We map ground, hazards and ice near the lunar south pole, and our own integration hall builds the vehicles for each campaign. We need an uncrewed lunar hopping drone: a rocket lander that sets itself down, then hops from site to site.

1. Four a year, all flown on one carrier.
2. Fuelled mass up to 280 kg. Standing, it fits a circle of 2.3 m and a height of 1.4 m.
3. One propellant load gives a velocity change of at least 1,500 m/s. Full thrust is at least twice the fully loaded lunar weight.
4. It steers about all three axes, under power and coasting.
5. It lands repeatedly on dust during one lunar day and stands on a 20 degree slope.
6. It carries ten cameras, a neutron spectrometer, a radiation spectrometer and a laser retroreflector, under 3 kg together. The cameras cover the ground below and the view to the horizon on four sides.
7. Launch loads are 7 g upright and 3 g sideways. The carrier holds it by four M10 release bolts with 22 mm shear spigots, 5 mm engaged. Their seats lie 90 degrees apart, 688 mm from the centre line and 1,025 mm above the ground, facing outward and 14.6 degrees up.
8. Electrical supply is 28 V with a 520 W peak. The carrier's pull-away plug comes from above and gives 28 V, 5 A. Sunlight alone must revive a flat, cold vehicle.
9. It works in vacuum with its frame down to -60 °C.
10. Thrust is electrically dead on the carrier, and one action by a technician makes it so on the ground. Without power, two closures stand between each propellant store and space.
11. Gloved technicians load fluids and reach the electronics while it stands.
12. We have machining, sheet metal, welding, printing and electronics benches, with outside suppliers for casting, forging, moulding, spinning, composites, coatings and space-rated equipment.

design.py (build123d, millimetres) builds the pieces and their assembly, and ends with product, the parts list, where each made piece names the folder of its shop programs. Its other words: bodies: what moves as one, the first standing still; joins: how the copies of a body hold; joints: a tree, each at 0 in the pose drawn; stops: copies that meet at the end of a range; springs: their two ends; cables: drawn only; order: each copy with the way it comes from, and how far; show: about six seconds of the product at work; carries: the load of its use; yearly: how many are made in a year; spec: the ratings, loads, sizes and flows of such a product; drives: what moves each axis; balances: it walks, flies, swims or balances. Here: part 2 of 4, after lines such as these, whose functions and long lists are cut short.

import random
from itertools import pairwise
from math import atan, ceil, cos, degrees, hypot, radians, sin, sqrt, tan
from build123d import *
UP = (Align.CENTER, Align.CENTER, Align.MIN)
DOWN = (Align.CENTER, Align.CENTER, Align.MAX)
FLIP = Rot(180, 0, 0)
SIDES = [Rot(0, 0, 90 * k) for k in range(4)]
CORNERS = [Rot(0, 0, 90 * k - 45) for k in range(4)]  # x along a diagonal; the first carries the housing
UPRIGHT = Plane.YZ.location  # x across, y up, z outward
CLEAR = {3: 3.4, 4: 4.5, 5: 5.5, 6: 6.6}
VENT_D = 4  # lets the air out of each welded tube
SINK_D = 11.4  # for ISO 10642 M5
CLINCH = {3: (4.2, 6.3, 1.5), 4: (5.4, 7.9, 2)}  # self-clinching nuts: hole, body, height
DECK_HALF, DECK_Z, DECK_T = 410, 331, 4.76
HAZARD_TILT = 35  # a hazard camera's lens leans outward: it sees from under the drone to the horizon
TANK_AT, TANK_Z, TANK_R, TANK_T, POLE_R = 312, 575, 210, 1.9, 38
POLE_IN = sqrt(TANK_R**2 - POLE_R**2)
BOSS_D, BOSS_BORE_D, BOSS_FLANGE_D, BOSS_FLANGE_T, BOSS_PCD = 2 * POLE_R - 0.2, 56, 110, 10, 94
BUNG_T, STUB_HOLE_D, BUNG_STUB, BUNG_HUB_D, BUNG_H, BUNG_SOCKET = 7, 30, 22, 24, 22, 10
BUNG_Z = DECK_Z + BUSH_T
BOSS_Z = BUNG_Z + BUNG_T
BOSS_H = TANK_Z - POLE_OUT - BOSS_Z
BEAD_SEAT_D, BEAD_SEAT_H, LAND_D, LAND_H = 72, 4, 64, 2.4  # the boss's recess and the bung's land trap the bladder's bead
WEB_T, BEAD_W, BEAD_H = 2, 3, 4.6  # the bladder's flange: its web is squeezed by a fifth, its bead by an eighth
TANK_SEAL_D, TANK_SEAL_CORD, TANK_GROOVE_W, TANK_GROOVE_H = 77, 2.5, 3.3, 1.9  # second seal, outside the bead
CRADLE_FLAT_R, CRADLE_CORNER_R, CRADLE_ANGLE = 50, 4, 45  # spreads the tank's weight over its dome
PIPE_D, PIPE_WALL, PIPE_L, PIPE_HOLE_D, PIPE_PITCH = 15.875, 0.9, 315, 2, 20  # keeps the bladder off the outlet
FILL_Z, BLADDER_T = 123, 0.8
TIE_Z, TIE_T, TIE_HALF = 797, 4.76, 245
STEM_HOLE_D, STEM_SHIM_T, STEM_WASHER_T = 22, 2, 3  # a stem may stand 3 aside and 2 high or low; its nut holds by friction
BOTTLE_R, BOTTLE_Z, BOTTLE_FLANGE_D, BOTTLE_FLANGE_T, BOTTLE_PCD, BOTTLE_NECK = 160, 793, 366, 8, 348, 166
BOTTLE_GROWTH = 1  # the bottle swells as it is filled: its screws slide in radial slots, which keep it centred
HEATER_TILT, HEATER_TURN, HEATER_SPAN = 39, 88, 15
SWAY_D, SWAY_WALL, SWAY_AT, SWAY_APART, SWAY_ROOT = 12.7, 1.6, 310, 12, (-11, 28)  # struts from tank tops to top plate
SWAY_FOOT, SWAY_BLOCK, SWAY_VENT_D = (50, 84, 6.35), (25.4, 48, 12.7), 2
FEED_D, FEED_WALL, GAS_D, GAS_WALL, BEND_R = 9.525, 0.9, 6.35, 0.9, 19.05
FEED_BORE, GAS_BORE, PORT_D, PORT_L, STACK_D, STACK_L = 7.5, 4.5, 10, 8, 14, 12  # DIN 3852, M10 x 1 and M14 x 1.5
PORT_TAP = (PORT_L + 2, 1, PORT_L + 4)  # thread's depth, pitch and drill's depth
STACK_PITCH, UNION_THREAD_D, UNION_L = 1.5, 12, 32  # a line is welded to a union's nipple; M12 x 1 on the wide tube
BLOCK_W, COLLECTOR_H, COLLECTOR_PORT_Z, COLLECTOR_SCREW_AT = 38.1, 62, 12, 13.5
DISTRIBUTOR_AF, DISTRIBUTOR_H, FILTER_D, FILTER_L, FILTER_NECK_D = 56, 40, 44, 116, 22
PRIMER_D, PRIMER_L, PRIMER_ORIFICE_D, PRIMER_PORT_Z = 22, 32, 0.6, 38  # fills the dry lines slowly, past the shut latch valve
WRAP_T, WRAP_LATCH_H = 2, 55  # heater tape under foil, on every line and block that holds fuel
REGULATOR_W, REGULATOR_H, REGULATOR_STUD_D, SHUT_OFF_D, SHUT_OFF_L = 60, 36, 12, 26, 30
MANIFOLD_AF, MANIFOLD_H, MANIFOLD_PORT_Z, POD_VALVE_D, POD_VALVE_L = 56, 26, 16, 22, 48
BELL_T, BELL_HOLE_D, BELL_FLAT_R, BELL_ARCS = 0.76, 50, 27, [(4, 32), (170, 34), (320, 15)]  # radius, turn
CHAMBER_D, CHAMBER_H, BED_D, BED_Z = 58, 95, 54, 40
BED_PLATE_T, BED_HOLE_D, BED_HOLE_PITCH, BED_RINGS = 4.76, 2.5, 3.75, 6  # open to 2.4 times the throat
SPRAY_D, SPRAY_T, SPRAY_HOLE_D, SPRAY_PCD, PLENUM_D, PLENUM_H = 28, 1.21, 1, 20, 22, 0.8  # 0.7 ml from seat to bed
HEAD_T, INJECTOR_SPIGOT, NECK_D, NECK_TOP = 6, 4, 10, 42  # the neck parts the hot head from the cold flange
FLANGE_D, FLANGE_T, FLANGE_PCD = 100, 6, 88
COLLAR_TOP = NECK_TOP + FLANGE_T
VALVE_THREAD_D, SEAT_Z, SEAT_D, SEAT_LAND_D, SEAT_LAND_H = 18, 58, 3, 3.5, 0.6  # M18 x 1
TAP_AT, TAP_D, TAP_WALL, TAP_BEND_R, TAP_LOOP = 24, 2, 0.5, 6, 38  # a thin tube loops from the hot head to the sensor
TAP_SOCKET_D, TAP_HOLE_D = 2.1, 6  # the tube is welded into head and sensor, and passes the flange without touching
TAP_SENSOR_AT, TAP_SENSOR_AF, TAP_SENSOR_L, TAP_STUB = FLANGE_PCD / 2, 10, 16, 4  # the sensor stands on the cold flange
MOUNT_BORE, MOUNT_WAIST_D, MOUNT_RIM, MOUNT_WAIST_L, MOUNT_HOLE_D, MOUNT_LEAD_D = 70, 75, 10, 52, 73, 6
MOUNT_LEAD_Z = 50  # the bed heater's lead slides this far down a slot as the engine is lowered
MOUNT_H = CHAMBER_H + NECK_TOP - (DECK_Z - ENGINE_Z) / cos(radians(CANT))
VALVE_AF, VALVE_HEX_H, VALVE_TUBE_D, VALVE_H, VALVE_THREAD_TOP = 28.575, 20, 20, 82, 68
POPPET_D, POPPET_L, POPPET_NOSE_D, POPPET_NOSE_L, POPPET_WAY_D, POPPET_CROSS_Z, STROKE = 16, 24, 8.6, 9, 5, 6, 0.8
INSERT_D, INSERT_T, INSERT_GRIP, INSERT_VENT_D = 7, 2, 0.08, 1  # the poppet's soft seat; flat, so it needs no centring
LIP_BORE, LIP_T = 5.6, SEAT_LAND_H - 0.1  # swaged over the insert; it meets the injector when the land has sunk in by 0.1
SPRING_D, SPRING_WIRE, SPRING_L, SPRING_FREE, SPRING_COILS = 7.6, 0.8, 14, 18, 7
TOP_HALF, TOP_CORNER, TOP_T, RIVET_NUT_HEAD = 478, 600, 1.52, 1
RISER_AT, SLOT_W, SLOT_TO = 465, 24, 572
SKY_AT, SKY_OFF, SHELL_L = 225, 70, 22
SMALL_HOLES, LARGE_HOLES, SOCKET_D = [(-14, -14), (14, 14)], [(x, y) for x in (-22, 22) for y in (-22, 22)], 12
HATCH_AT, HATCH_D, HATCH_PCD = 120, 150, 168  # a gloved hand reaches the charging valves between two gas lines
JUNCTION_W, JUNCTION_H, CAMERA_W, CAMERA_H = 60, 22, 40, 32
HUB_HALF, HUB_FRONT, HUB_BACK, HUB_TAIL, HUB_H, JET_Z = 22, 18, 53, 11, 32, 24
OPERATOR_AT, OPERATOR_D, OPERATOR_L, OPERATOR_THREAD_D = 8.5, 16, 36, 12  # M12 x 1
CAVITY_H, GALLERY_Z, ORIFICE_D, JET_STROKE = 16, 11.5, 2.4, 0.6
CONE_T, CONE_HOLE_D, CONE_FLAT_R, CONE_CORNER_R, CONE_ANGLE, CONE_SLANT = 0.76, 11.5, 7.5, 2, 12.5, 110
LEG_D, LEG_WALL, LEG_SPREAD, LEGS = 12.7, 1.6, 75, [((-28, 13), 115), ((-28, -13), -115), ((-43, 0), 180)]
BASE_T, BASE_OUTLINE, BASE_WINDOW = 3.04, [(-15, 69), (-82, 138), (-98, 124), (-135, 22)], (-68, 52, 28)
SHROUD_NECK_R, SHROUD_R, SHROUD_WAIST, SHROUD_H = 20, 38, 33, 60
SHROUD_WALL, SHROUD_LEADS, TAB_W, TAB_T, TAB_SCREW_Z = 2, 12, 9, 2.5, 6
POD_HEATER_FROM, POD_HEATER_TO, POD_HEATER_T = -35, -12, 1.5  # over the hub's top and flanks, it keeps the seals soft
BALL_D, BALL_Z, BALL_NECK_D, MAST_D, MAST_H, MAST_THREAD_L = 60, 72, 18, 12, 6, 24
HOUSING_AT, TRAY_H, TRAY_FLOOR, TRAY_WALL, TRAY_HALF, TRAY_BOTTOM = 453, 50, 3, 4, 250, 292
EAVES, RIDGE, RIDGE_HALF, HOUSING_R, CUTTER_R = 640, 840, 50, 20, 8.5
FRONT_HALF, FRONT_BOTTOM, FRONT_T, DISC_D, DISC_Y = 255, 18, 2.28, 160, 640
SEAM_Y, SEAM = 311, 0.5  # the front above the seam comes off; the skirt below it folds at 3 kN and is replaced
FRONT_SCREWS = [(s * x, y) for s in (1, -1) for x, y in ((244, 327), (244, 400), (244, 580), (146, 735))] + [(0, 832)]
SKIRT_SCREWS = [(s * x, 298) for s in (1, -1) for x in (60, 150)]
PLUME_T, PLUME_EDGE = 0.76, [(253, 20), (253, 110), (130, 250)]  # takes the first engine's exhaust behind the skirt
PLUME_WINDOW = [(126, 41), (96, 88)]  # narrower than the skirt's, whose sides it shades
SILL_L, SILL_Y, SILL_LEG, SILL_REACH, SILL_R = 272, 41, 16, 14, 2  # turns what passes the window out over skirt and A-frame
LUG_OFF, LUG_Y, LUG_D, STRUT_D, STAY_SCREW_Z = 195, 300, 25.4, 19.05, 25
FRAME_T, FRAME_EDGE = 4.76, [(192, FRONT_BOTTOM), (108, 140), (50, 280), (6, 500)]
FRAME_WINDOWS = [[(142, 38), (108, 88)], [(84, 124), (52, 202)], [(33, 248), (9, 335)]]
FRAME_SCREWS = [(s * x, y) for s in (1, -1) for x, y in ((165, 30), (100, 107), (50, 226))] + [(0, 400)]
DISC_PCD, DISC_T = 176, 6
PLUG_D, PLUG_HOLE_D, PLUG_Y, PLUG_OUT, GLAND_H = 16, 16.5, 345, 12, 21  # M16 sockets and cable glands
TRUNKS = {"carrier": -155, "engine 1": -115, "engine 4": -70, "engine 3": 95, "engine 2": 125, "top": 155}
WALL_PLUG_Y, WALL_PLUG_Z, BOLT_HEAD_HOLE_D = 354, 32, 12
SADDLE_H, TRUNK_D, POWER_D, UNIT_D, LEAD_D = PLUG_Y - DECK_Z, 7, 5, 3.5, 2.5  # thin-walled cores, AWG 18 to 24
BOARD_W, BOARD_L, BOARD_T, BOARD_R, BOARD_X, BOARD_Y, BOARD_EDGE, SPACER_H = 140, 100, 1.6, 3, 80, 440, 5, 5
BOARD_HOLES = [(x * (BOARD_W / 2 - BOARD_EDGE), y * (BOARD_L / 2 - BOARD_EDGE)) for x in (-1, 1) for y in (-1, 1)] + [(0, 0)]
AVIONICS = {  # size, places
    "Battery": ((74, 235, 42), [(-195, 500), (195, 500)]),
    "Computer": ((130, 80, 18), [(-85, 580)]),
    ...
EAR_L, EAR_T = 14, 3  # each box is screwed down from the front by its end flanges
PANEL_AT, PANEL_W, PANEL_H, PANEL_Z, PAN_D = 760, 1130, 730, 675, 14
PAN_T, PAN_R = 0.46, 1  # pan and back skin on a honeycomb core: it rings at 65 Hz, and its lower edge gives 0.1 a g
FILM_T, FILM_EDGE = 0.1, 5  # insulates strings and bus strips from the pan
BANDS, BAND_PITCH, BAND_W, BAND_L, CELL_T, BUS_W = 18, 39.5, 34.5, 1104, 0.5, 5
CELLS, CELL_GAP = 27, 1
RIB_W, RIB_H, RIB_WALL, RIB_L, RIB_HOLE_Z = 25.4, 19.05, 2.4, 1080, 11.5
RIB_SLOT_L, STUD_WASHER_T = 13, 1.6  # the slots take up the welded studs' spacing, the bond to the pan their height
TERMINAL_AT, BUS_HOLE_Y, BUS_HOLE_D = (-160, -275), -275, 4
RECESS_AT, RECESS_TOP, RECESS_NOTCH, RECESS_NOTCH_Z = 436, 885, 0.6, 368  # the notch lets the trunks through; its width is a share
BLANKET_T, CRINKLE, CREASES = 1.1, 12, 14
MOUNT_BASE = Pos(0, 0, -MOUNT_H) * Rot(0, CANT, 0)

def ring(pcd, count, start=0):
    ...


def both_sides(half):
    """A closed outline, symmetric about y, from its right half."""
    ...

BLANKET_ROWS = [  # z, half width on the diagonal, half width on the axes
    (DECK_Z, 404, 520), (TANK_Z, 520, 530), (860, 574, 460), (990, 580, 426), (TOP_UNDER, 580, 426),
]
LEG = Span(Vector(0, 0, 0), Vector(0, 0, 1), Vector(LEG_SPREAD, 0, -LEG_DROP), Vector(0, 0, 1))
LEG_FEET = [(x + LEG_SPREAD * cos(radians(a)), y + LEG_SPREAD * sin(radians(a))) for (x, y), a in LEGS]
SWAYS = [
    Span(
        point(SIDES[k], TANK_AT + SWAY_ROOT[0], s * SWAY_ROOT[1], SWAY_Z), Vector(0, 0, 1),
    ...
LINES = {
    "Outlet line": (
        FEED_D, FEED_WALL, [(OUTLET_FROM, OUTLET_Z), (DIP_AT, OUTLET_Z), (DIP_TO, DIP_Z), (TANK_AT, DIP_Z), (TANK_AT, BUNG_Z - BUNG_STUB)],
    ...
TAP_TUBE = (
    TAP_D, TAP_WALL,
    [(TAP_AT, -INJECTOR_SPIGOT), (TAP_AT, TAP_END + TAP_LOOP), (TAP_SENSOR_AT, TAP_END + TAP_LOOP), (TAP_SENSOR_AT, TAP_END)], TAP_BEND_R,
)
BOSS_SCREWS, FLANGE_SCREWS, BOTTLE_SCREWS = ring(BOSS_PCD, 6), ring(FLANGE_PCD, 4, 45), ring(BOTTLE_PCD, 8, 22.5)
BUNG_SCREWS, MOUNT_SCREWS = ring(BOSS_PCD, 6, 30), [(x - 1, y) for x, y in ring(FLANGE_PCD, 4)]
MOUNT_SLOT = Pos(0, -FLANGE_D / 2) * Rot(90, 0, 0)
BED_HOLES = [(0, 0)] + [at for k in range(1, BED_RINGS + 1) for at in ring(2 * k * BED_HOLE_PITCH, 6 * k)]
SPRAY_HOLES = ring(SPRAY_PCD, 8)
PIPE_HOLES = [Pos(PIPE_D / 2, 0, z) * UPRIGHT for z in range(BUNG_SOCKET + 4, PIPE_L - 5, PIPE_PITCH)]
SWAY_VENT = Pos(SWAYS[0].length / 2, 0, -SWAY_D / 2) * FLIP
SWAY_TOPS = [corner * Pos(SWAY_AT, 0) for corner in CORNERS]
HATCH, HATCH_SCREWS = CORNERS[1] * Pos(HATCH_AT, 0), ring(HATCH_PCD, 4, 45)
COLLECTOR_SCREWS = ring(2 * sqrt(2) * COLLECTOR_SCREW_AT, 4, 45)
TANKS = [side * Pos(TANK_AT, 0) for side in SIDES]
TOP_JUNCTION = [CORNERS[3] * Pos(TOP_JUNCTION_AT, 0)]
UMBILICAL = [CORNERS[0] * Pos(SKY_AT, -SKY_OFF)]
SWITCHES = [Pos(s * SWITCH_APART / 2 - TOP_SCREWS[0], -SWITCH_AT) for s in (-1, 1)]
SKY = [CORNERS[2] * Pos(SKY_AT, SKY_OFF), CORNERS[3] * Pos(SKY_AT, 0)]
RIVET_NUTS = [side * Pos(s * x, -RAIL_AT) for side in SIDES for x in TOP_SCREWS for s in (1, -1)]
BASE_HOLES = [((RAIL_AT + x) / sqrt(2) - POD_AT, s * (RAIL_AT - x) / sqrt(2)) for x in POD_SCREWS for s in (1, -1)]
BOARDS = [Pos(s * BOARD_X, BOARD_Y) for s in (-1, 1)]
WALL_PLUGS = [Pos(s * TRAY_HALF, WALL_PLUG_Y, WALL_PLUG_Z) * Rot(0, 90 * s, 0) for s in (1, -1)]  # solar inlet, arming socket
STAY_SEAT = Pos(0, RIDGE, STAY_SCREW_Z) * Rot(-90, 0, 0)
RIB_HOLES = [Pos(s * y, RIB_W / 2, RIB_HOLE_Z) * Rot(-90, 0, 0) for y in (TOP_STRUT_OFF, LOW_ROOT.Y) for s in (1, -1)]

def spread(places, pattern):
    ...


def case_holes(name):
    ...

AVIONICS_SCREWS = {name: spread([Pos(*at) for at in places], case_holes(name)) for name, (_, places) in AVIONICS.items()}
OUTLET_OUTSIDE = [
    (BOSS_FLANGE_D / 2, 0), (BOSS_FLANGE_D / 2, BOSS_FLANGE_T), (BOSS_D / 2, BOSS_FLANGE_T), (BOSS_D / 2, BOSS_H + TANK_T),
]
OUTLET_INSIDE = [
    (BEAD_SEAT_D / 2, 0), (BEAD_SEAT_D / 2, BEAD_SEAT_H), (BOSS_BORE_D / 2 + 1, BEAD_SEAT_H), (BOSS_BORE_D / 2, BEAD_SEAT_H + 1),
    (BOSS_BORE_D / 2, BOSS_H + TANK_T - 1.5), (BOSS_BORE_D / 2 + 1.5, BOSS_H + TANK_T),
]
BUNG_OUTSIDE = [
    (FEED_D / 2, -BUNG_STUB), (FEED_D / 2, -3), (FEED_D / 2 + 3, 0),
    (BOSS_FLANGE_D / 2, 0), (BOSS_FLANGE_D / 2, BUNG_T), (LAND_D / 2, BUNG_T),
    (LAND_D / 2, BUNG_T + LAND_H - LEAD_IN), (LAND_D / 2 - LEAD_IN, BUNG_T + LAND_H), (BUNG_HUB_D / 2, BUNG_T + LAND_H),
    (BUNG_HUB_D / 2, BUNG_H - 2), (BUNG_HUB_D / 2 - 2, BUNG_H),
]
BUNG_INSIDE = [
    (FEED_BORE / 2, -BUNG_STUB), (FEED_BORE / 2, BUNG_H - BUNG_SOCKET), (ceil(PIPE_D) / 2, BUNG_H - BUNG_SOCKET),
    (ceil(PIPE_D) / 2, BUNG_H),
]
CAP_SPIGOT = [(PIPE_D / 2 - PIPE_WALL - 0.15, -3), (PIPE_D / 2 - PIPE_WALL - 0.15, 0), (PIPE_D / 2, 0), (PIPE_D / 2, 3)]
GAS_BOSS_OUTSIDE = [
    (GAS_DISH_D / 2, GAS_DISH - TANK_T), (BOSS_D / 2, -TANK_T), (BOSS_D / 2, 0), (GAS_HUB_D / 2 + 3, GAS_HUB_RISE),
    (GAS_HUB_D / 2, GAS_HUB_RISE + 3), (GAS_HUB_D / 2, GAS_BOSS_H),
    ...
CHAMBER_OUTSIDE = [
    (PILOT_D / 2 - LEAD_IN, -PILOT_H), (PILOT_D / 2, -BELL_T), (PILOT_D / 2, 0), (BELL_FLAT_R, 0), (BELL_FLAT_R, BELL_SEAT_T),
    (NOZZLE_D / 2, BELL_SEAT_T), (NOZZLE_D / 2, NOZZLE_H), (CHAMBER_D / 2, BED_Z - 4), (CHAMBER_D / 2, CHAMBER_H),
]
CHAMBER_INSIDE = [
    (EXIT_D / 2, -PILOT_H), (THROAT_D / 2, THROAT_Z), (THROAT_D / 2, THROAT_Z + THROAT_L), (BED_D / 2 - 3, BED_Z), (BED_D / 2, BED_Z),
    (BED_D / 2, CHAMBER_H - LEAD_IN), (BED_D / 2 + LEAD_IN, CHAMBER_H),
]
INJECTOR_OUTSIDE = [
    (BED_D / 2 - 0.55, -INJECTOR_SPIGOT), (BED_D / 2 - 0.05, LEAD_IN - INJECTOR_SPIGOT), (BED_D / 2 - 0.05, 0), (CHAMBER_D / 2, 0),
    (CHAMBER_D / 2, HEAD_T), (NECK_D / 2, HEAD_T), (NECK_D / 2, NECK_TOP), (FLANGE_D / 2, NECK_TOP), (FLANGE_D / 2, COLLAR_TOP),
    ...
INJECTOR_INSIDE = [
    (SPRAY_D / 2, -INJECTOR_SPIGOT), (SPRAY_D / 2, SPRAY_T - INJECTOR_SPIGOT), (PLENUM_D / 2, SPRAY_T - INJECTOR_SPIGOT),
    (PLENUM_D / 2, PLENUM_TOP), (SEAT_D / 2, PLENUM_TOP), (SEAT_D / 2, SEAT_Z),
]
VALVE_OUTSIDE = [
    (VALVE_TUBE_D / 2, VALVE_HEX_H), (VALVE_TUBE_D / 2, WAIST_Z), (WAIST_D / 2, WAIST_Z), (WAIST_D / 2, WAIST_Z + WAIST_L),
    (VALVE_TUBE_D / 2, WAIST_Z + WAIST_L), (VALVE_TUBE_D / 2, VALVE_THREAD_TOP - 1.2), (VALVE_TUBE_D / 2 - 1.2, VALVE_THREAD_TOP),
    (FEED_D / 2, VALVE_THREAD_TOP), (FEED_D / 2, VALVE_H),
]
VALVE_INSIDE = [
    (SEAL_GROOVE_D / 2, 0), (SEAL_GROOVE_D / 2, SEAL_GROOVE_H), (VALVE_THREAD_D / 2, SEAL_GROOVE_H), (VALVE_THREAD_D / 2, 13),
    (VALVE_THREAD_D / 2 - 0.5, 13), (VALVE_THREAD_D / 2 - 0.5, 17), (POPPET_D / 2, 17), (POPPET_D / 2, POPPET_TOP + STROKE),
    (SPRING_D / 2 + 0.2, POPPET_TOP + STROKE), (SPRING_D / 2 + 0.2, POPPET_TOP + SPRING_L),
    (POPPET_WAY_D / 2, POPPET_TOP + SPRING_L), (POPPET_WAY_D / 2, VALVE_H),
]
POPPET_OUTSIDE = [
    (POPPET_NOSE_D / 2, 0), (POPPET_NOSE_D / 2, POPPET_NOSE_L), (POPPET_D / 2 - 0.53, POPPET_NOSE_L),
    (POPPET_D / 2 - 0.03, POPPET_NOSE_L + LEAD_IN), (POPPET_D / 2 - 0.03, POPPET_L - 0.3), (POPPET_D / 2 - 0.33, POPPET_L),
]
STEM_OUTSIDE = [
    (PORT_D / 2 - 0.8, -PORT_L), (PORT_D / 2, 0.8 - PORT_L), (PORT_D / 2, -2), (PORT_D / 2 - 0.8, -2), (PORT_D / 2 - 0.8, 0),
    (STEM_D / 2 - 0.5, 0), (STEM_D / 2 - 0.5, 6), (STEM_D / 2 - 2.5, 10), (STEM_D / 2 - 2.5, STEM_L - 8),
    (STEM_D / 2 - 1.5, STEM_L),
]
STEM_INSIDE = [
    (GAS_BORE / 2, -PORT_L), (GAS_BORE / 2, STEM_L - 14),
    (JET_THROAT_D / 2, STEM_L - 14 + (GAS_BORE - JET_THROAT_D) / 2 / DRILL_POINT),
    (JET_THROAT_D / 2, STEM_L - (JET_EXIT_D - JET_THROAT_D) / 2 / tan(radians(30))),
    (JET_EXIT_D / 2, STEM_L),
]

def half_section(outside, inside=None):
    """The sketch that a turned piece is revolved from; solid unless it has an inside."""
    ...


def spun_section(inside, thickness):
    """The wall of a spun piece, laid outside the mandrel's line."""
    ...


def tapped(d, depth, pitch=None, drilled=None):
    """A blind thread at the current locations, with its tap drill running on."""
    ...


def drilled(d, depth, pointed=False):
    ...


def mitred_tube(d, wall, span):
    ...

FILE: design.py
def make_top_plate():
    """Takes the tanks' side loads to the top rails, and is the template from which rails and sway blocks are drilled once welded."""
    with BuildPart() as plate:
        with BuildSketch() as outline:
            Rectangle(2 * TOP_HALF, 2 * TOP_HALF)
            chamfer(outline.vertices(), 2 * TOP_HALF - TOP_CORNER * sqrt(2))
            fillet(outline.vertices(), 8)
            for corner in CORNERS[::2]:
                with Locations(corner):
                    SlotCenterPoint(((RISER_AT + SLOT_TO) / 2, 0), (SLOT_TO, 0), SLOT_W, mode=Mode.SUBTRACT)
            with Locations(SKY + UMBILICAL + SWITCHES):
                Circle(SOCKET_D / 2, mode=Mode.SUBTRACT)
            with Locations(RIVET_NUTS + spread(UMBILICAL + SWITCHES, SMALL_HOLES) + spread(SKY + TOP_JUNCTION, LARGE_HOLES)):
                Circle(CLEAR[4] / 2, mode=Mode.SUBTRACT)
            with Locations(SWAY_TOPS):
                Circle(CLEAR[6] / 2, mode=Mode.SUBTRACT)
            with Locations(HATCH):
                Circle(HATCH_D / 2, mode=Mode.SUBTRACT)
                with Locations(HATCH_SCREWS):
                    Circle(CLINCH[4][0] / 2, mode=Mode.SUBTRACT)
        extrude(amount=TOP_T)
    return plate.part


def make_hatch():
    with BuildPart() as cover:
        with BuildSketch():
            Circle(HATCH_PCD / 2 + 7)
            with Locations(HATCH_SCREWS):
                Circle(CLEAR[4] / 2, mode=Mode.SUBTRACT)
        extrude(amount=TOP_T)
    return cover.part


# ---------------------------------------------------------------- tanks and lines


def dome_mandrel():
    with BuildLine() as line:
        Line((POLE_R - TANK_T, 0), (POLE_R, 0))
        RadiusArc((POLE_R, 0), (TANK_R, POLE_IN), -TANK_R)
    return line.wire()


def make_tank_dome():
    """A true sphere up to its pole's hole, in which a boss is welded through the whole wall, leaving no crevice."""
    with BuildPart() as dome:
        revolve(spun_section(dome_mandrel(), TANK_T))
        Hole(POLE_R)
    return dome.part


def make_outlet_boss():
    with BuildPart() as boss:
        revolve(half_section(OUTLET_OUTSIDE, OUTLET_INSIDE))
        with Locations(BOSS_SCREWS):
            Hole(6 / 2)
        with Locations(BUNG_SCREWS):
            Hole(5 / 2)
    return boss.part


def cradle_mandrel():
    """The cone runs on until it meets the dome."""
    with BuildLine() as line:
        flat = Line((BOSS_D / 2 + 0.5, 0), (CRADLE_FLAT_R, 0))
        corner = JernArc(flat @ 1, flat % 1, CRADLE_CORNER_R, CRADLE_ANGLE)
        to_centre = Vector(0, TANK_Z - BOSS_Z - BOSS_FLANGE_T - TANK_T) - corner @ 1
        along = to_centre.dot(corner % 1)
        PolarLine(corner @ 1, along - sqrt((TANK_R + TANK_T) ** 2 - to_centre.length**2 + along**2), CRADLE_ANGLE)
    return line.wire()


def make_tank_cradle():
    with BuildPart() as cradle:
        revolve(spun_section(cradle_mandrel(), TANK_T))
    return cradle.part


def make_standpipe():
    with BuildPart() as pipe:
        Cylinder(PIPE_D / 2, PIPE_L, align=UP)
        Hole(PIPE_D / 2 - PIPE_WALL)
        with Locations(PIPE_HOLES):
            Hole(PIPE_HOLE_D / 2)
    return pipe.part


def make_standpipe_cap():
    radius, shoulder = CAP_SPIGOT[-1]
    with BuildPart() as cap:
        with BuildSketch(Plane.XZ):
            with BuildLine():
                Polyline((0, shoulder + radius), (0, CAP_SPIGOT[0][1]), *CAP_SPIGOT)
                CenterArc((0, shoulder), radius, 0, 90)
            make_face()
        revolve()
    return cap.part


def make_tank_bung():
    """Clamps the bladder's flange under the boss with its own six screws, so a tank is proved before it is mounted."""
    with BuildPart() as bung:
        revolve(half_section(BUNG_OUTSIDE, BUNG_INSIDE))
        with BuildSketch(Plane.XY.offset(BUNG_T)):
            Circle((TANK_SEAL_D + TANK_SEAL_CORD + TANK_GROOVE_W) / 2)
            Circle((TANK_SEAL_D + TANK_SEAL_CORD - TANK_GROOVE_W) / 2, mode=Mode.SUBTRACT)
        extrude(amount=-TANK_GROOVE_H, mode=Mode.SUBTRACT)
        with Locations(BOSS_SCREWS):
            Hole(CLEAR[6] / 2)
        with Locations([Pos(*at) * FLIP for at in BUNG_SCREWS]):
            CounterSinkHole(CLEAR[5] / 2, SINK_D / 2, counter_sink_angle=90)
    return bung.part


def make_gas_boss():
    with BuildPart() as boss:
        revolve(half_section(GAS_BOSS_OUTSIDE))
        Hole(GAS_BORE / 2)
    return boss.part


def make_tie_plate():
    with BuildPart() as plate:
        with BuildSketch():
            RectangleRounded(2 * TIE_HALF, 2 * TIE_HALF, 24, rotation=45)
            Circle(BOTTLE_R + BOTTLE_GROWTH + 1, mode=Mode.SUBTRACT)
            with Locations(TANKS):
                Circle(STEM_HOLE_D / 2, mode=Mode.SUBTRACT)
            with PolarLocations((TANK_AT + BOTTLE_R) / 2, 4):
                Circle(36, mode=Mode.SUBTRACT)
            for at in map(Vector, BOTTLE_SCREWS):
                SlotCenterPoint(at, at + at.normalized() * BOTTLE_GROWTH, CLEAR[5], mode=Mode.SUBTRACT)
        extrude(amount=TIE_T)
    return plate.part


def make_sway_foot():
    """Lies on the tie plate under a tank's nut; x points outward."""
    with BuildPart() as foot:
        with BuildSketch():
            with Locations((SWAY_ROOT[0] / 2, 0)):
                RectangleRounded(*SWAY_FOOT[:2], 12)
            Circle(STEM_HOLE_D / 2, mode=Mode.SUBTRACT)
        extrude(amount=SWAY_FOOT[2])
    return foot.part


def make_sway_strut():
    with BuildPart() as tube:
        add(mitred_tube(SWAY_D, SWAY_WALL, SWAYS[0]))
        with Locations(SWAY_VENT):
            drilled(SWAY_VENT_D, SWAY_D / 2)
    return tube.part


def make_sway_block():
    with BuildPart() as block:
        Box(*SWAY_BLOCK, align=DOWN)
        Hole(6 / 2)
    return block.part


def side_ports(count, across, z):
    return [Rot(0, 0, 360 * k / count) * Pos(across / 2, 0, z) * UPRIGHT for k in range(count)]


COLLECTOR_PORTS, PRIMER_PORT = side_ports(4, BLOCK_W, COLLECTOR_PORT_Z), side_ports(4, BLOCK_W, PRIMER_PORT_Z)[1]
DISTRIBUTOR_FACES = side_ports(8, DISTRIBUTOR_AF, DISTRIBUTOR_H / 2)
DISTRIBUTOR_PORTS, DISTRIBUTOR_TAPS = DISTRIBUTOR_FACES[::2], DISTRIBUTOR_FACES[3:6:2]  # engines; priming line and sensor
MANIFOLD_PORTS = side_ports(8, MANIFOLD_AF, MANIFOLD_PORT_Z)  # in turn: tank, instrument, tank, pod
MANIFOLD_THREADS = [PORT_D, PORT_D, PORT_D, UNION_THREAD_D] * 2


def make_collector():
    with BuildPart() as block:
        Box(BLOCK_W, BLOCK_W, COLLECTOR_H, align=UP)
        with Locations((0, 0, COLLECTOR_H)):
            tapped(STACK_D, STACK_L + 2, STACK_PITCH)
            drilled(FEED_BORE, COLLECTOR_H)
            with Locations(COLLECTOR_SCREWS):
                tapped(4, 10)
        with Locations(FLIP):
            tapped(PORT_D, *PORT_TAP)
        with Locations(COLLECTOR_PORTS):
            tapped(UNION_THREAD_D, *PORT_TAP)
            drilled(FEED_BORE, BLOCK_W / 2)
        with Locations(PRIMER_PORT):
            tapped(PORT_D, *PORT_TAP)
            drilled(GAS_BORE, BLOCK_W / 2)
    return block.part


def make_distributor():
    with BuildPart() as block:
        with BuildSketch():
            RegularPolygon(DISTRIBUTOR_AF / 2, 8, major_radius=False, rotation=22.5)
        extrude(amount=DISTRIBUTOR_H)
        with Locations(FLIP):
            tapped(STACK_D, STACK_L + 2, STACK_PITCH)
        with Locations((0, 0, DISTRIBUTOR_H)):
            tapped(UNION_THREAD_D, *PORT_TAP)
            drilled(FEED_BORE, DISTRIBUTOR_H)
        for ports, d, bore in ((DISTRIBUTOR_PORTS, UNION_THREAD_D, FEED_BORE), (DISTRIBUTOR_TAPS, PORT_D, GAS_BORE)):
            with Locations(ports):
                tapped(d, *PORT_TAP)
                drilled(bore, DISTRIBUTOR_AF / 2)
    return block.part


def make_gas_manifold():
    with BuildPart() as block:
        with BuildSketch():
            RegularPolygon(MANIFOLD_AF / 2, 8, major_radius=False, rotation=22.5)
        extrude(amount=MANIFOLD_H)
        with Locations(FLIP):
            tapped(REGULATOR_STUD_D, STACK_L + 2, STACK_PITCH, MANIFOLD_PORT_Z + 4)
        for port, d in zip(MANIFOLD_PORTS, MANIFOLD_THREADS):
            with Locations(port):
                tapped(d, *PORT_TAP)
                drilled(GAS_BORE, MANIFOLD_AF / 2 - 3)
    return block.part

def bent_line(d, wall, corners, radius=BEND_R):
    start, second = (Vector(x, 0, z) for x, z in corners[:2])
    with BuildPart() as line:
        with BuildLine(Plane.XZ) as path:
            FilletPolyline(corners, radius=radius)
        with BuildSketch(Plane(start, z_dir=second - start)):
            Circle(d / 2)
            Circle(d / 2 - wall, mode=Mode.SUBTRACT)
        sweep(path=path.wire())
    return line.part


def make_outlet_line():
    return bent_line(*LINES["Outlet line"])


def make_engine_line():
    return bent_line(*LINES["Engine line"])


def make_priming_line():
    return bent_line(*LINES["Priming line"])


def make_gas_line():
    return bent_line(*LINES["Gas line"])


def make_pod_line():
    return bent_line(*LINES["Pod line"])


def make_tap_tube():
    """Leads the chamber's pressure to its sensor; its loop gives as the head grows."""
    return bent_line(*TAP_TUBE)


# ---------------------------------------------------------------- lift engine


def bell_mandrel():
    with BuildLine() as line:
        last = Line((BELL_HOLE_D / 2, 0), (BELL_FLAT_R, 0))
        for radius, turn in BELL_ARCS:
            last = JernArc(last @ 1, last % 1, radius, turn)
    return line.wire()


def make_bell():
    with BuildPart() as bell:
        revolve(spun_section(bell_mandrel(), BELL_T))
    return bell.part


def make_chamber():
    with BuildPart() as chamber:
        revolve(half_section(CHAMBER_OUTSIDE, CHAMBER_INSIDE))
    return chamber.part


def make_bed_plate():
    with BuildPart() as plate:
        with BuildSketch():
            Circle(BED_D / 2 - 0.2)
            with Locations(BED_HOLES):
                Circle(BED_HOLE_D / 2, mode=Mode.SUBTRACT)
        extrude(amount=BED_PLATE_T)
    return plate.part


def make_spray_plate():
    with BuildPart() as plate:
        Cylinder(SPRAY_D / 2 - 0.15, SPRAY_T, align=UP)
        with Locations(SPRAY_HOLES):
            Hole(SPRAY_HOLE_D / 2)
    return plate.part


def make_injector():
    """Hot head, neck and cold flange in one; the engine hangs by the flange, and the valve stands on it."""
    with BuildPart() as head:
        revolve(half_section(INJECTOR_OUTSIDE, INJECTOR_INSIDE))
        with Locations(FLANGE_SCREWS):
            Hole(CLEAR[5] / 2)
        with Locations((TAP_AT, 0, COLLAR_TOP)):
            drilled(TAP_HOLE_D, FLANGE_T)
        with Locations((TAP_AT, 0, HEAD_T)):
            drilled(TAP_SOCKET_D, HEAD_T + INJECTOR_SPIGOT)
        with Locations((TAP_SENSOR_AT, 0, COLLAR_TOP)):
            tapped(5, FLANGE_T)
    return head.part


def make_engine_mount():
    """Encloses the lagged chamber, so that no hot face sees the tanks."""
    with BuildPart() as mount:
        Cylinder(FLANGE_D / 2, 2 * MOUNT_H, align=DOWN)
        with BuildSketch(Plane.XY.offset(-MOUNT_RIM)):
            Circle(FLANGE_D / 2)
            Circle(MOUNT_WAIST_D / 2, mode=Mode.SUBTRACT)
        extrude(amount=-MOUNT_WAIST_L, mode=Mode.SUBTRACT)
        Hole(MOUNT_BORE / 2)
        split(bisect_by=Plane(MOUNT_BASE), keep=Keep.TOP)
        with Locations(FLANGE_SCREWS):
            drilled(5, MOUNT_RIM)
        with Locations([at * FLIP for at in spread([MOUNT_BASE], MOUNT_SCREWS)]):
            tapped(5, 10)
        with BuildSketch(MOUNT_SLOT):
            SlotCenterToCenter(2 * MOUNT_LEAD_Z, MOUNT_LEAD_D, rotation=90)
        extrude(amount=-FLANGE_D / 2, mode=Mode.SUBTRACT)
    return mount.part


def make_valve_body():
    with BuildPart() as body:
        with BuildSketch():
            RegularPolygon(VALVE_AF / 2, 6, major_radius=False)
        extrude(amount=VALVE_HEX_H)
        revolve(half_section(VALVE_OUTSIDE))
        revolve(half_section(VALVE_INSIDE), mode=Mode.SUBTRACT)
    return body.part


def poppet_with(lip_bore, lip_height):
    """The insert's face is at z = 0; its pocket is vented, so no fuel is trapped behind it."""
    with BuildPart() as poppet:
        revolve(half_section(POPPET_OUTSIDE))
        with Locations((0, 0, POPPET_L)):
            drilled(POPPET_WAY_D, POPPET_L - POPPET_CROSS_Z + 2)
        with Locations([side * Pos(0, 0, POPPET_CROSS_Z) * UPRIGHT for side in SIDES[:2]]):
            Hole(SEAT_D / 2)
        with Locations(FLIP):
            drilled(INSERT_D, INSERT_T)
            drilled(INSERT_VENT_D, POPPET_CROSS_Z)
        with BuildSketch():
            Circle(POPPET_NOSE_D / 2)
            Circle(lip_bore / 2, mode=Mode.SUBTRACT)
        extrude(amount=-lip_height)
    return poppet.part


def make_poppet():
    return poppet_with(LIP_BORE, LIP_T)


def make_seat_insert():
    with BuildPart() as insert:
        Cylinder((INSERT_D + INSERT_GRIP) / 2, INSERT_T, align=UP)
        chamfer(insert.faces().sort_by(Axis.Z)[-1].edges(), 0.3)
    return insert.part


def make_valve_spring():
    with BuildPart() as spring:
        Cylinder(SPRING_D / 2, SPRING_L, align=UP)
        Hole(SPRING_D / 2 - SPRING_WIRE)
    return spring.part


# ---------------------------------------------------------------- jet pod

JET_PORTS = [Pos(0, s * HUB_HALF, JET_Z) * Rot(-90 * s, 0, 0) for s in (1, -1)]
CAVITIES = [Pos(0, s * OPERATOR_AT) for s in (1, -1)]
GALLERY = Pos(-HUB_BACK, 0, GALLERY_Z) * Rot(0, -90, 0)
TAB_SEAT = Pos(HUB_FRONT, 0, TAB_SCREW_Z) * Rot(0, 90, 0)


def hub_outline():
    with BuildSketch() as outline:
        half = [(HUB_FRONT, HUB_HALF), (16 - HUB_BACK, HUB_HALF), (-HUB_BACK, HUB_TAIL)]
        Polygon(*half, *[(x, -y) for x, y in reversed(half)], align=None)
        fillet(outline.vertices(), 6)
    return outline.sketch


def make_pod_hub():
    with BuildPart() as hub:
        extrude(hub_outline(), HUB_H)
        with Locations([at * FLIP for at in CAVITIES]):
            tapped(OPERATOR_THREAD_D, 7, 1, CAVITY_H)
            drilled(ORIFICE_D, JET_Z)
        with Locations(JET_PORTS):
            tapped(PORT_D, PORT_L + 1, 1, PORT_L + 3)
            drilled(PORT_D - 1, PORT_L + 3, pointed=True)
            drilled(GAS_BORE, HUB_HALF - OPERATOR_AT + 2, pointed=True)
        with Locations(GALLERY):
            tapped(UNION_THREAD_D, *PORT_TAP)
            drilled(FEED_BORE, HUB_BACK + 3)
        with Locations(TAB_SEAT):
            tapped(3, 8)
        with Locations((0, 0, HUB_H)):
            tapped(6, 8)
    return hub.part


def make_pod_leg():
    return mitred_tube(LEG_D, LEG_WALL, LEG)


def make_pod_base():
    with BuildPart() as base:
        with BuildSketch() as outline:
            Polygon(*BASE_OUTLINE, *[(x, -y) for x, y in reversed(BASE_OUTLINE)], align=None)
            fillet(outline.vertices(), 6)
            with Locations((BASE_WINDOW[0], 0)):
                RectangleRounded(*BASE_WINDOW[1:], 10, mode=Mode.SUBTRACT)
            with Locations(BASE_HOLES):
                Circle(CLEAR[4] / 2, mode=Mode.SUBTRACT)
            with Locations(LEG_FEET):
                Circle(VENT_D / 2, mode=Mode.SUBTRACT)
        extrude(amount=BASE_T)
    return base.part


def make_jet_stem():
    with BuildPart() as stem:
        revolve(half_section(STEM_OUTSIDE, STEM_INSIDE))
    return stem.part


def cone_mandrel():
    with BuildLine() as line:
        flat = Line((CONE_HOLE_D / 2, 0), (CONE_FLAT_R, 0))
        corner = JernArc(flat @ 1, flat % 1, CONE_CORNER_R, 90 - CONE_ANGLE)
        PolarLine(corner @ 1, CONE_SLANT, 90 - CONE_ANGLE)
    return line.wire()


def make_jet_cone():
    with BuildPart() as cone:
        revolve(spun_section(cone_mandrel(), CONE_T))
    return cone.part


def pear(inset):
    belly = SHROUD_H - SHROUD_WAIST
    with BuildSketch(Plane.XZ) as section:
        with BuildLine():
            neck = Polyline((0, inset - SHROUD_H), (0, -inset), (SHROUD_NECK_R - inset, -inset))
            flank = Spline(neck @ 1, (SHROUD_R - inset, -SHROUD_WAIST), tangents=((0.6, -1), (0, -1)))
            round_ = JernArc(flank @ 1, (0, -1), belly - inset, -90)
            Line(round_ @ 1, neck @ 0)
        make_face()
    return section.sketch


def make_pod_shroud():
    with BuildPart() as shroud:
        revolve(pear(0))
        revolve(pear(SHROUD_WALL), mode=Mode.SUBTRACT)
        with BuildSketch():  # open at the back, so it slides over the operators once the line is welded
            with Locations((-SHROUD_R, 0)):
                RectangleRounded(2 * SHROUD_R + OPERATOR_D + 1, 2 * OPERATOR_AT + OPERATOR_D + 1, OPERATOR_D / 2)
        extrude(amount=SHROUD_LEADS - SHROUD_H - 4, mode=Mode.SUBTRACT)
        with BuildSketch(Plane.YZ.offset(HUB_FRONT)) as tab:
            with Locations((0, -SHROUD_WALL)):
                Rectangle(TAB_W, SHROUD_WALL + TAB_SCREW_Z + TAB_W / 2, align=(Align.CENTER, Align.MIN))
            fillet(tab.vertices().group_by(Axis.Y)[-1], 3)
            with Locations((0, TAB_SCREW_Z)):
                Circle(CLEAR[3] / 2, mode=Mode.SUBTRACT)
        extrude(amount=TAB_T)
    return shroud.part


def radome_flank():
    """From the neck over the ball to its pole."""
    centre, radius = BALL_Z - HUB_H - MAST_H, BALL_D / 2
    with BuildLine() as line:
        cone = Line((BALL_NECK_D / 2, 0), (radius * cos(radians(40)), centre - radius * sin(radians(40))))
        ThreePointArc(cone @ 1, (radius, centre), (0, centre + radius))
    return line.wire()


def make_radome():
    with BuildPart() as ball:
        with BuildSketch(Plane.XZ):
            with BuildLine():
                flank = radome_flank()
                add(flank)
                Polyline(flank @ 1, (0, 0), flank @ 0)
            make_face()
        revolve()
        with Locations(FLIP):
            tapped(MAST_D, MAST_THREAD_L + 2, 1, BALL_D - 10)
    return ball.part


# ---------------------------------------------------------------- housing


def gable(half, bottom, inset=0):
    with BuildSketch() as outline:
        Polygon(*both_sides([(half, bottom), (half, EAVES), (RIDGE_HALF + half - TRAY_HALF, RIDGE)]), align=None)
        fillet(outline.vertices(), HOUSING_R)
        if inset:
            offset(amount=-inset)
    return outline.sketch


def tray_pocket():
    with BuildSketch() as pocket:
        add(gable(TRAY_HALF, TRAY_BOTTOM, TRAY_WALL))
        smooth = pocket.vertices()
        with Locations(FRONT_SCREWS[:-1] + SKIRT_SCREWS):
            Circle(7, mode=Mode.SUBTRACT)
        with Locations(FRONT_SCREWS[-1], (LUG_OFF, LUG_Y), (-LUG_OFF, LUG_Y)):
            Circle(10, mode=Mode.SUBTRACT)
        wall = gable(TRAY_HALF, TRAY_BOTTOM, TRAY_WALL).wire()
        fillet([v for v in pocket.vertices() if wall.distance_to(v) < 0.01 and min(v.distance_to(s) for s in smooth) > 0.01], CUTTER_R)
    return pocket.sketch


def make_housing_tray():
    with BuildPart() as tray:
        extrude(gable(TRAY_HALF, TRAY_BOTTOM), TRAY_H)
        extrude(Pos(0, 0, TRAY_FLOOR) * tray_pocket(), TRAY_H, mode=Mode.SUBTRACT)
        with Locations([Pos(*at, TRAY_H) for at in FRONT_SCREWS + SKIRT_SCREWS]):
            tapped(4, 10)
        with Locations(STAY_SEAT):
            tapped(5, 12)
        with Locations(WALL_PLUGS):
            drilled(PLUG_HOLE_D, TRAY_WALL + 1)
        with Locations([(x, PLUG_Y) for x in TRUNKS.values()]):
            Hole(PLUG_HOLE_D / 2)
        with Locations((LUG_OFF, LUG_Y), (-LUG_OFF, LUG_Y)):
            Hole(CLEAR[6] / 2)
        with Locations(sum(AVIONICS_SCREWS.values(), [])):
            Hole(CLINCH[4][0] / 2)
        with Locations(spread(BOARDS, BOARD_HOLES)):
            Hole(CLINCH[3][0] / 2)
    return tray.part


def frame_window(half):
    with BuildSketch() as opening:
        Polygon(*both_sides(half), align=None)
        fillet(opening.vertices(), 4)
    return opening.sketch


def frame_outline():
    with BuildSketch() as outline:
        with BuildLine():
            flare = ThreePointArc(FRAME_EDGE[:3])
            TangentArc(FRAME_EDGE[2:], tangent=flare % 1)
            mirror(about=Plane.YZ)
            for x, y in (FRAME_EDGE[0], FRAME_EDGE[-1]):
                Line((-x, y), (x, y))
        make_face()
        fillet([v for level in (0, -1) for v in outline.vertices().group_by(Axis.Y)[level]], 3)
    return outline.sketch


def below_seam(gap):
    """The skirt's share of the housing's face; its tongue runs up behind the A-frame."""
    with BuildSketch() as share:
        add(frame_outline())
        if gap:
            offset(amount=gap)
        Rectangle(4 * FRONT_HALF, 2 * (SEAM_Y + gap))
    return share.sketch


def make_housing_front():
    with BuildPart() as front:
        with BuildSketch():
            add(gable(FRONT_HALF, FRONT_BOTTOM))
            add(below_seam(SEAM), mode=Mode.SUBTRACT)
            with Locations((0, DISC_Y)):
                Circle(DISC_D / 2 + 0.3, mode=Mode.SUBTRACT)
            with Locations(FRONT_SCREWS + [(x, y + DISC_Y) for x, y in ring(DISC_PCD, 4, 45)]):
                Circle(CLEAR[4] / 2, mode=Mode.SUBTRACT)
        extrude(amount=FRONT_T)
    return front.part


def make_housing_skirt():
    with BuildPart() as skirt:
        with BuildSketch():
            add(gable(FRONT_HALF, FRONT_BOTTOM))
            add(below_seam(0), mode=Mode.INTERSECT)
            add([frame_window(half) for half in FRAME_WINDOWS[:2]], mode=Mode.SUBTRACT)
            with Locations(FRAME_SCREWS):
                Circle(CLEAR[3] / 2, mode=Mode.SUBTRACT)
            with Locations(SKIRT_SCREWS):
                Circle(CLEAR[4] / 2, mode=Mode.SUBTRACT)
            with Locations((LUG_OFF, LUG_Y), (-LUG_OFF, LUG_Y)):  # the skirt comes off past the housing's bolts
                Circle(BOLT_HEAD_HOLE_D / 2, mode=Mode.SUBTRACT)
        extrude(amount=FRONT_T)
    return skirt.part


def make_plume_shield():
    with BuildPart() as shield:
        with BuildSketch() as outline:
            Polygon(*both_sides(PLUME_EDGE), align=None)
            fillet(outline.vertices(), 12)
            add([frame_window(PLUME_WINDOW), frame_window(FRAME_WINDOWS[1])], mode=Mode.SUBTRACT)
            with Locations(FRAME_SCREWS[:-1]):
                Circle(CLEAR[3] / 2, mode=Mode.SUBTRACT)
        extrude(amount=PLUME_T)
    return shield.part


def make_window_sill():
    """An angle along x: its leg lies on the plume shield at z = 0, and its top at y = 0 reaches out through the lowest window."""
    with BuildPart() as sill:
        with BuildSketch(Plane.YZ):
            with BuildLine():
                FilletPolyline((-SILL_LEG, 0), (0, 0), (0, SILL_REACH), radius=SILL_R + PLUME_T)
                offset(amount=PLUME_T, side=Side.LEFT)
            make_face()
        extrude(amount=SILL_L / 2, both=True)
    return sill.part


def make_a_frame():
    """Stiffens the skirt round its windows."""
    with BuildPart() as frame:
        with BuildSketch():
            add(frame_outline())
            add([frame_window(half) for half in FRAME_WINDOWS], mode=Mode.SUBTRACT)
        extrude(amount=FRAME_T)
        with Locations(FRAME_SCREWS):
            Hole(3 / 2)
    return frame.part


def bare_board():
    with BuildPart() as board:
        with BuildSketch():
            RectangleRounded(BOARD_W, BOARD_L, BOARD_R)
            with Locations(BOARD_HOLES):
                Circle(1.6, mode=Mode.SUBTRACT)
        extrude(amount=BOARD_T)
    return board.part


def make_power_board():
    return bare_board()


def make_valve_board():
    return bare_board()


# ---------------------------------------------------------------- solar panel and blankets

PAN_CORNER = PAN_R + PAN_T
BUS_X = (BAND_L + BUS_W) / 2
BUS_HOLES = [(s * (BUS_X - 1), BUS_HOLE_Y) for s in (1, -1)]
PAN_RELIEF = 2  # each flange stops this short of the next bend


def make_panel_pan():
    """The sandwich's front skin: its face lies at z = 0, and its four flanges point back and close the core's edges."""
    with BuildPart() as pan:
        with BuildSketch():
            Rectangle(PANEL_W - 2 * PAN_CORNER, PANEL_H - 2 * PAN_CORNER)
            with GridLocations(PANEL_W - 2 * PAN_CORNER, PANEL_H - 2 * PAN_CORNER, 2, 2):
                Rectangle(2 * PAN_RELIEF, 2 * PAN_RELIEF, mode=Mode.SUBTRACT)
            with Locations(BUS_HOLES):
                Circle(BUS_HOLE_D / 2, mode=Mode.SUBTRACT)
        extrude(amount=-PAN_T)
        for side, (across, along) in zip(SIDES, [(PANEL_W, PANEL_H), (PANEL_H, PANEL_W)] * 2):
            with BuildSketch(Plane(side * Plane.XZ.location)):
                with BuildLine():
                    edge = FilletPolyline((across / 2 - PAN_CORNER - 1, 0), (across / 2, 0), (across / 2, -PAN_D), radius=PAN_CORNER)
                    offset(amount=PAN_T, side=Side.RIGHT)
                make_face()
            extrude(amount=along / 2 - PAN_CORNER - PAN_RELIEF, both=True)
    return pan.part


def panel_layer(inset, thickness):
    with BuildPart() as layer:
        with BuildSketch():
            RectangleRounded(PANEL_W - 2 * inset, PANEL_H - 2 * inset, 2)
            with Locations(BUS_HOLES):
                Circle(BUS_HOLE_D / 2, mode=Mode.SUBTRACT)
        extrude(amount=thickness)
    return layer.part


def make_panel_core():
    return panel_layer(PAN_CORNER, PAN_D - 2 * PAN_T)


def make_panel_skin():
    return panel_layer(PAN_T + 0.5, PAN_T)


def make_panel_film():
    return panel_layer(FILM_EDGE, FILM_T)


def make_panel_rib():
    """Channel along x, its back on z = 0."""
    with BuildPart() as rib:
        with BuildSketch(Plane.YZ):
            Rectangle(RIB_W, RIB_H, align=(Align.CENTER, Align.MIN))
            with Locations((0, RIB_WALL)):
                Rectangle(RIB_W - 2 * RIB_WALL, RIB_H, align=(Align.CENTER, Align.MIN), mode=Mode.SUBTRACT)
        extrude(amount=RIB_L / 2, both=True)
        with BuildSketch(*RIB_HOLES):
            SlotOverall(RIB_SLOT_L, CLEAR[6])
        extrude(amount=-2 * RIB_WALL, mode=Mode.SUBTRACT)
    return rib.part


def blanket_grid(recessed):
    """Corners of the creases on a blanket's inner side: x across its corner, y up, z outward."""
    chance, grid, top = random.Random(recessed), [], BLANKET_ROWS[-1][0]
    for j in range(CREASES + 1):
        grid.append([])
        for i in range(CREASES + 1):
            free = 0 < i < CREASES and 0 < j < CREASES
            across, up = ((k + free * chance.uniform(-0.25, 0.25)) / CREASES for k in (i, j))
            bottom = RECESS_NOTCH_Z if recessed and abs(2 * i / CREASES - 1) < RECESS_NOTCH else DECK_Z
            y = top - (top - bottom) * (1 - up)
            a, b = next((a, b) for a, b in pairwise(BLANKET_ROWS) if y <= b[0])
            out, side = (u + (v - u) * (y - a[0]) / (b[0] - a[0]) for u, v in zip(a[1:], b[1:]))
            if recessed:
                out = RECESS_AT + (out - RECESS_AT) * max(0, (y - RECESS_TOP) / (top - RECESS_TOP))
            x = side / sqrt(2) * (2 * across - 1)
            grid[-1].append(Vector(x, y, min(out, side * sqrt(2) - abs(x)) + free * chance.uniform(0, CRINKLE)))
    return grid


def creased(grid, other_side):
    """The solid between the creased surface through grid and the one through other_side(point)."""
    facets = []
    for low, high in pairwise(grid):
        for (a, b), (d, c) in zip(pairwise(low), pairwise(high)):
            facets += [(a, b, c), (a, c, d)] if (a - c).length < (b - d).length else [(a, b, d), (b, c, d)]
    facets += [[other_side(p) for p in facet] for facet in facets]
    rim = grid[0][:-1] + [row[-1] for row in grid[:-1]] + grid[-1][:0:-1] + [row[0] for row in grid[::-1]]
    facets += [(a, b, other_side(b), other_side(a)) for a, b in pairwise(rim)]
    return Solid(Shell([Face(Wire.make_polygon(facet)) for facet in facets])).fix()


def make_corner_blanket():
    with BuildPart() as blanket:
        add(creased(blanket_grid(False), lambda p: p + Vector(0, 0, BLANKET_T)))
    return blanket.part


def make_housing_blanket():
    with BuildPart() as blanket:
        add(creased(blanket_grid(True), lambda p: p + Vector(0, 0, BLANKET_T)))
    return blanket.part


# ---------------------------------------------------------------- bought units, to their outer sizes


def case(size, holes):
    """A unit's box on z = 0, with M4 holes in its base."""
    with BuildPart() as box:
        with BuildSketch():
            RectangleRounded(*size[:2], 4)
        extrude(amount=size[2])
        for at in holes:
            with Locations(Pos(*at) * FLIP):
                drilled(4, 10)
    return box.part


def with_socket(size, holes):
    """The same with a keyed socket that reaches into the plate it stands on."""
    with BuildPart() as box:
        add(case(size, holes))
        Cylinder(SOCKET_D / 2 - 1, 1.5, align=DOWN)
    return box.part


def make_mapping_camera():
    with BuildPart() as camera:
        add(with_socket((CAMERA_W, CAMERA_W, CAMERA_H), SMALL_HOLES))
        with Locations((0, 0, CAMERA_H)):
            Cylinder(14, 18, align=UP)
        with Locations((0, 0, CAMERA_H + 18)):
            Cone(9, 12.5, 4, align=DOWN, mode=Mode.SUBTRACT)
    return camera.part


def make_hazard_camera():
    with BuildPart() as camera:
        add(with_socket((CAMERA_W, CAMERA_W, CAMERA_H), SMALL_HOLES))
        with Locations(Pos(0, -6, CAMERA_H - 8) * Rot(-HAZARD_TILT, 0, 0)):
            Cylinder(12, 42, align=UP)
            with Locations((0, 0, 42)):
                Cone(7, 10.5, 4, align=DOWN, mode=Mode.SUBTRACT)
    return camera.part


def make_altimeter():
    with BuildPart() as radar:
        add(with_socket((64, 64, 30), LARGE_HOLES))
        with Locations((0, 0, 30)):
            Cone(16, 28, 20, align=UP)
    return radar.part


def make_neutron_spectrometer():
    with BuildPart() as unit:
        add(with_socket((64, 90, 22), LARGE_HOLES))
        with Locations([Pos(x, 0, 32) * Rot(90, 0, 0) for x in (-15, 15)]):  # two counter tubes
            Cylinder(13, 86)
    return unit.part


def make_radiation_spectrometer():
    with BuildPart() as unit:
        add(with_socket((90, 70, 40), LARGE_HOLES))
        with Locations((0, 0, 40)):
            Cylinder(20, 8, align=UP)
    return unit.part


def make_star_tracker():
    with BuildPart() as unit:
        add(with_socket((60, 60, 36), LARGE_HOLES))
        with Locations((0, 0, 36)):
            Cone(18, 28, 34, align=UP)
        with Locations((0, 0, 70)):
            Cone(15, 26.5, 30, align=DOWN, mode=Mode.SUBTRACT)
    return unit.part


def make_retroreflector():
    with BuildPart() as array:
        revolve(half_section([(25.5, 0), (25.5, 11), (20, 17), (8, 21)]))
        with PolarLocations(14, 8), Locations(Pos(0, 0, 19.5) * Rot(0, 18, 0)):  # eight corner cubes
            Cone(0, 4.5, 4, align=DOWN, mode=Mode.SUBTRACT)
    return array.part


def make_umbilical():
    """The carrier's plug pulls out of it at release; its shell takes the trunk under the plate."""
    with BuildPart() as socket:
        add(case((CAMERA_W, CAMERA_W, 12), SMALL_HOLES))
        Cylinder(SOCKET_D / 2 - 1, SHELL_L, align=DOWN)
        Cylinder(13, 24, align=UP)
        with Locations((0, 0, 24)):
            drilled(22, 10)
    return socket.part


def make_separation_switch():
    with BuildPart() as switch:
        add(with_socket((CAMERA_W, CAMERA_W, 16), SMALL_HOLES))
        Cylinder(7, 22, align=UP)
        Cylinder(3, 30, align=UP)
    return switch.part


def make_junction():
    return case((JUNCTION_W, JUNCTION_W, JUNCTION_H), LARGE_HOLES)


def avionics(name):
    (width, length, height), _ = AVIONICS[name]
    with BuildPart() as unit:
        add(case((width, length, height), []))
        add(case((width, length + 2 * EAR_L, EAR_T), []))
        with Locations(case_holes(name)):
            Hole(CLEAR[4] / 2)
    return unit.part


def make_battery():
    return avionics("Battery")


def make_charge_regulator():
    return avionics("Charge regulator")


def make_computer():
    return avionics("Computer")

def make_radio():
    return avionics("Radio")


def make_inertial_unit():
    return avionics("Inertial unit")


def make_night_unit():
    return avionics("Night unit")


def make_patch_antenna():
    with BuildPart() as antenna:
        Cylinder(DISC_PCD / 2 + 6, DISC_T, align=DOWN)
        Cylinder(DISC_D / 2, FRONT_T + 1, align=UP)
        fillet(antenna.edges().sort_by(Axis.Z)[-1], 1)
        with Locations(ring(DISC_PCD, 4, 45)):
            Hole(4 / 2)
    return antenna.part


def make_mast():
    """The monopole inside the ball."""
    with BuildPart() as mast:
        revolve(half_section([
            (3, -6), (3, 0), (BALL_NECK_D / 2, 0), (BALL_NECK_D / 2, MAST_H), (MAST_D / 2, MAST_H), (MAST_D / 2, MAST_H + MAST_THREAD_L),
            (1.5, MAST_H + MAST_THREAD_L), (1.5, MAST_H + 44),
        ]))
    return mast.part


def make_feed_through():
    with BuildPart() as socket:
        with BuildSketch():
            RegularPolygon(10, 6, major_radius=False)
        extrude(amount=3)
        Cylinder(PLUG_D / 2 - 1, PLUG_OUT, align=UP)
        Cylinder(PLUG_D / 2, 8, align=DOWN)
    return socket.part


def make_arming_socket():
    return make_feed_through()


def make_arming_plug():
    with BuildPart() as plug:
        Cylinder(PLUG_D / 2 + 2, 20, align=UP)
        with Locations(FLIP):
            drilled(PLUG_D - 2, PLUG_OUT - 4)
    return plug.part


def make_cable_gland():
    with BuildPart() as gland:
        with BuildSketch():
            RegularPolygon(9, 6, major_radius=False)
        extrude(amount=14)
        revolve(half_section([(PLUG_D / 2, -6), (PLUG_D / 2, GLAND_H - 3), (PLUG_D / 2 - 2.5, GLAND_H)]))
        Hole(TRUNK_D / 2 + 0.1)
    return gland.part


def make_cell_string():
    with BuildPart() as cells:
        Box(BAND_L, BAND_W, CELL_T, align=UP)
        with Locations((0, 0, CELL_T)), GridLocations(BAND_L / CELLS, 0, CELLS - 1, 1):
            Box(CELL_GAP, BAND_W, CELL_T, mode=Mode.SUBTRACT)
    return cells.part


def make_bus_strip():
    with BuildPart() as strip:
        Box(BUS_W, BANDS * BAND_PITCH, CELL_T, align=UP)
    return strip.part


def make_panel_terminal():
    return case((60, 36, 14), [])


def make_bladder():
    """Folded in through the boss; its neck ends in a beaded flange that stays outside."""
    floor, neck, bead = BOSS_Z + BEAD_SEAT_H - TANK_Z, BOSS_BORE_D / 2 - 0.05, (BEAD_SEAT_D + LAND_D) / 4
    with BuildPart() as bladder:
        add(liquid(0))
        revolve(half_section([
            (bead - BEAD_W / 2, floor - WEB_T), (bead - BEAD_W / 2, floor - BEAD_H), (bead + BEAD_W / 2, floor - BEAD_H),
            (bead + BEAD_W / 2, floor), (neck, floor), (neck, 1 - POLE_IN),
        ]))
        add(liquid(BLADDER_T), mode=Mode.SUBTRACT)
        with Locations((0, 0, 2 - POLE_IN)):
            drilled(2 * (neck - WEB_T), BOSS_H + 2 * WEB_T)
    return bladder.part


def make_tank_seal():
    with BuildPart() as seal:
        Torus((TANK_SEAL_D + TANK_SEAL_CORD) / 2, TANK_SEAL_CORD / 2)
    return seal.part


def liquid(inset):
    with BuildPart() as body:
        Sphere(TANK_R - 0.4 - inset)
        split(bisect_by=Plane.XY.offset(FILL_Z - inset), keep=Keep.BOTTOM)
        split(bisect_by=Plane.XY.offset(0.4 + inset - POLE_IN), keep=Keep.TOP)
    return body.part


def make_hydrazine():
    with BuildPart() as load:
        add(liquid(BLADDER_T + 0.05))
        with Locations((0, 0, BUNG_Z + BUNG_H - TANK_Z)):
            Cylinder(PIPE_D / 2 + 0.1, PIPE_L + PIPE_D / 2, align=UP, mode=Mode.SUBTRACT)
    return load.part


def make_tank_heater():
    with BuildPart() as film:
        with BuildSketch(Plane.XZ):
            with BuildLine():
                inner, outer = (CenterArc((0, 0), TANK_R + TANK_T + gap, -90, HEATER_SPAN) for gap in (0.1, 0.5))
                Line(inner @ 0, outer @ 0)
                Line(inner @ 1, outer @ 1)
            make_face()
        revolve()
    return film.part


def line_heater(name):
    d, _, corners = LINES[name]
    return bent_line(d + 0.1 + 2 * WRAP_T, WRAP_T, corners)


def make_outlet_line_heater():
    return line_heater("Outlet line")


def make_engine_line_heater():
    return line_heater("Engine line")


def make_priming_line_heater():
    return line_heater("Priming line")


def make_outlet_heater():
    """Round the rims of bung and outlet boss."""
    return washer(BOSS_FLANGE_D + 0.1, BOSS_FLANGE_D + 2 * WRAP_T, BUNG_T + BOSS_FLANGE_T - 2)


def make_distributor_heater():
    """Below the unions."""
    with BuildPart() as wrap:
        with BuildSketch(Plane.XY.offset(1)):
            RegularPolygon(DISTRIBUTOR_AF / 2 + WRAP_T, 8, major_radius=False, rotation=22.5)
            RegularPolygon(DISTRIBUTOR_AF / 2 + 0.05, 8, major_radius=False, rotation=22.5, mode=Mode.SUBTRACT)
        extrude(amount=8)
    return wrap.part


def make_pod_heater():
    with BuildPart() as wrap:
        with BuildSketch(Plane.YZ.offset(POD_HEATER_FROM)) as section:
            Rectangle(2 * (HUB_HALF + POD_HEATER_T), HUB_H + POD_HEATER_T, align=(Align.CENTER, Align.MIN))
            fillet(section.vertices().group_by(Axis.Y)[-1], POD_HEATER_T)
            Rectangle(2 * HUB_HALF + 0.1, HUB_H + 0.05, align=(Align.CENTER, Align.MIN), mode=Mode.SUBTRACT)
        extrude(amount=POD_HEATER_TO - POD_HEATER_FROM)
    return wrap.part
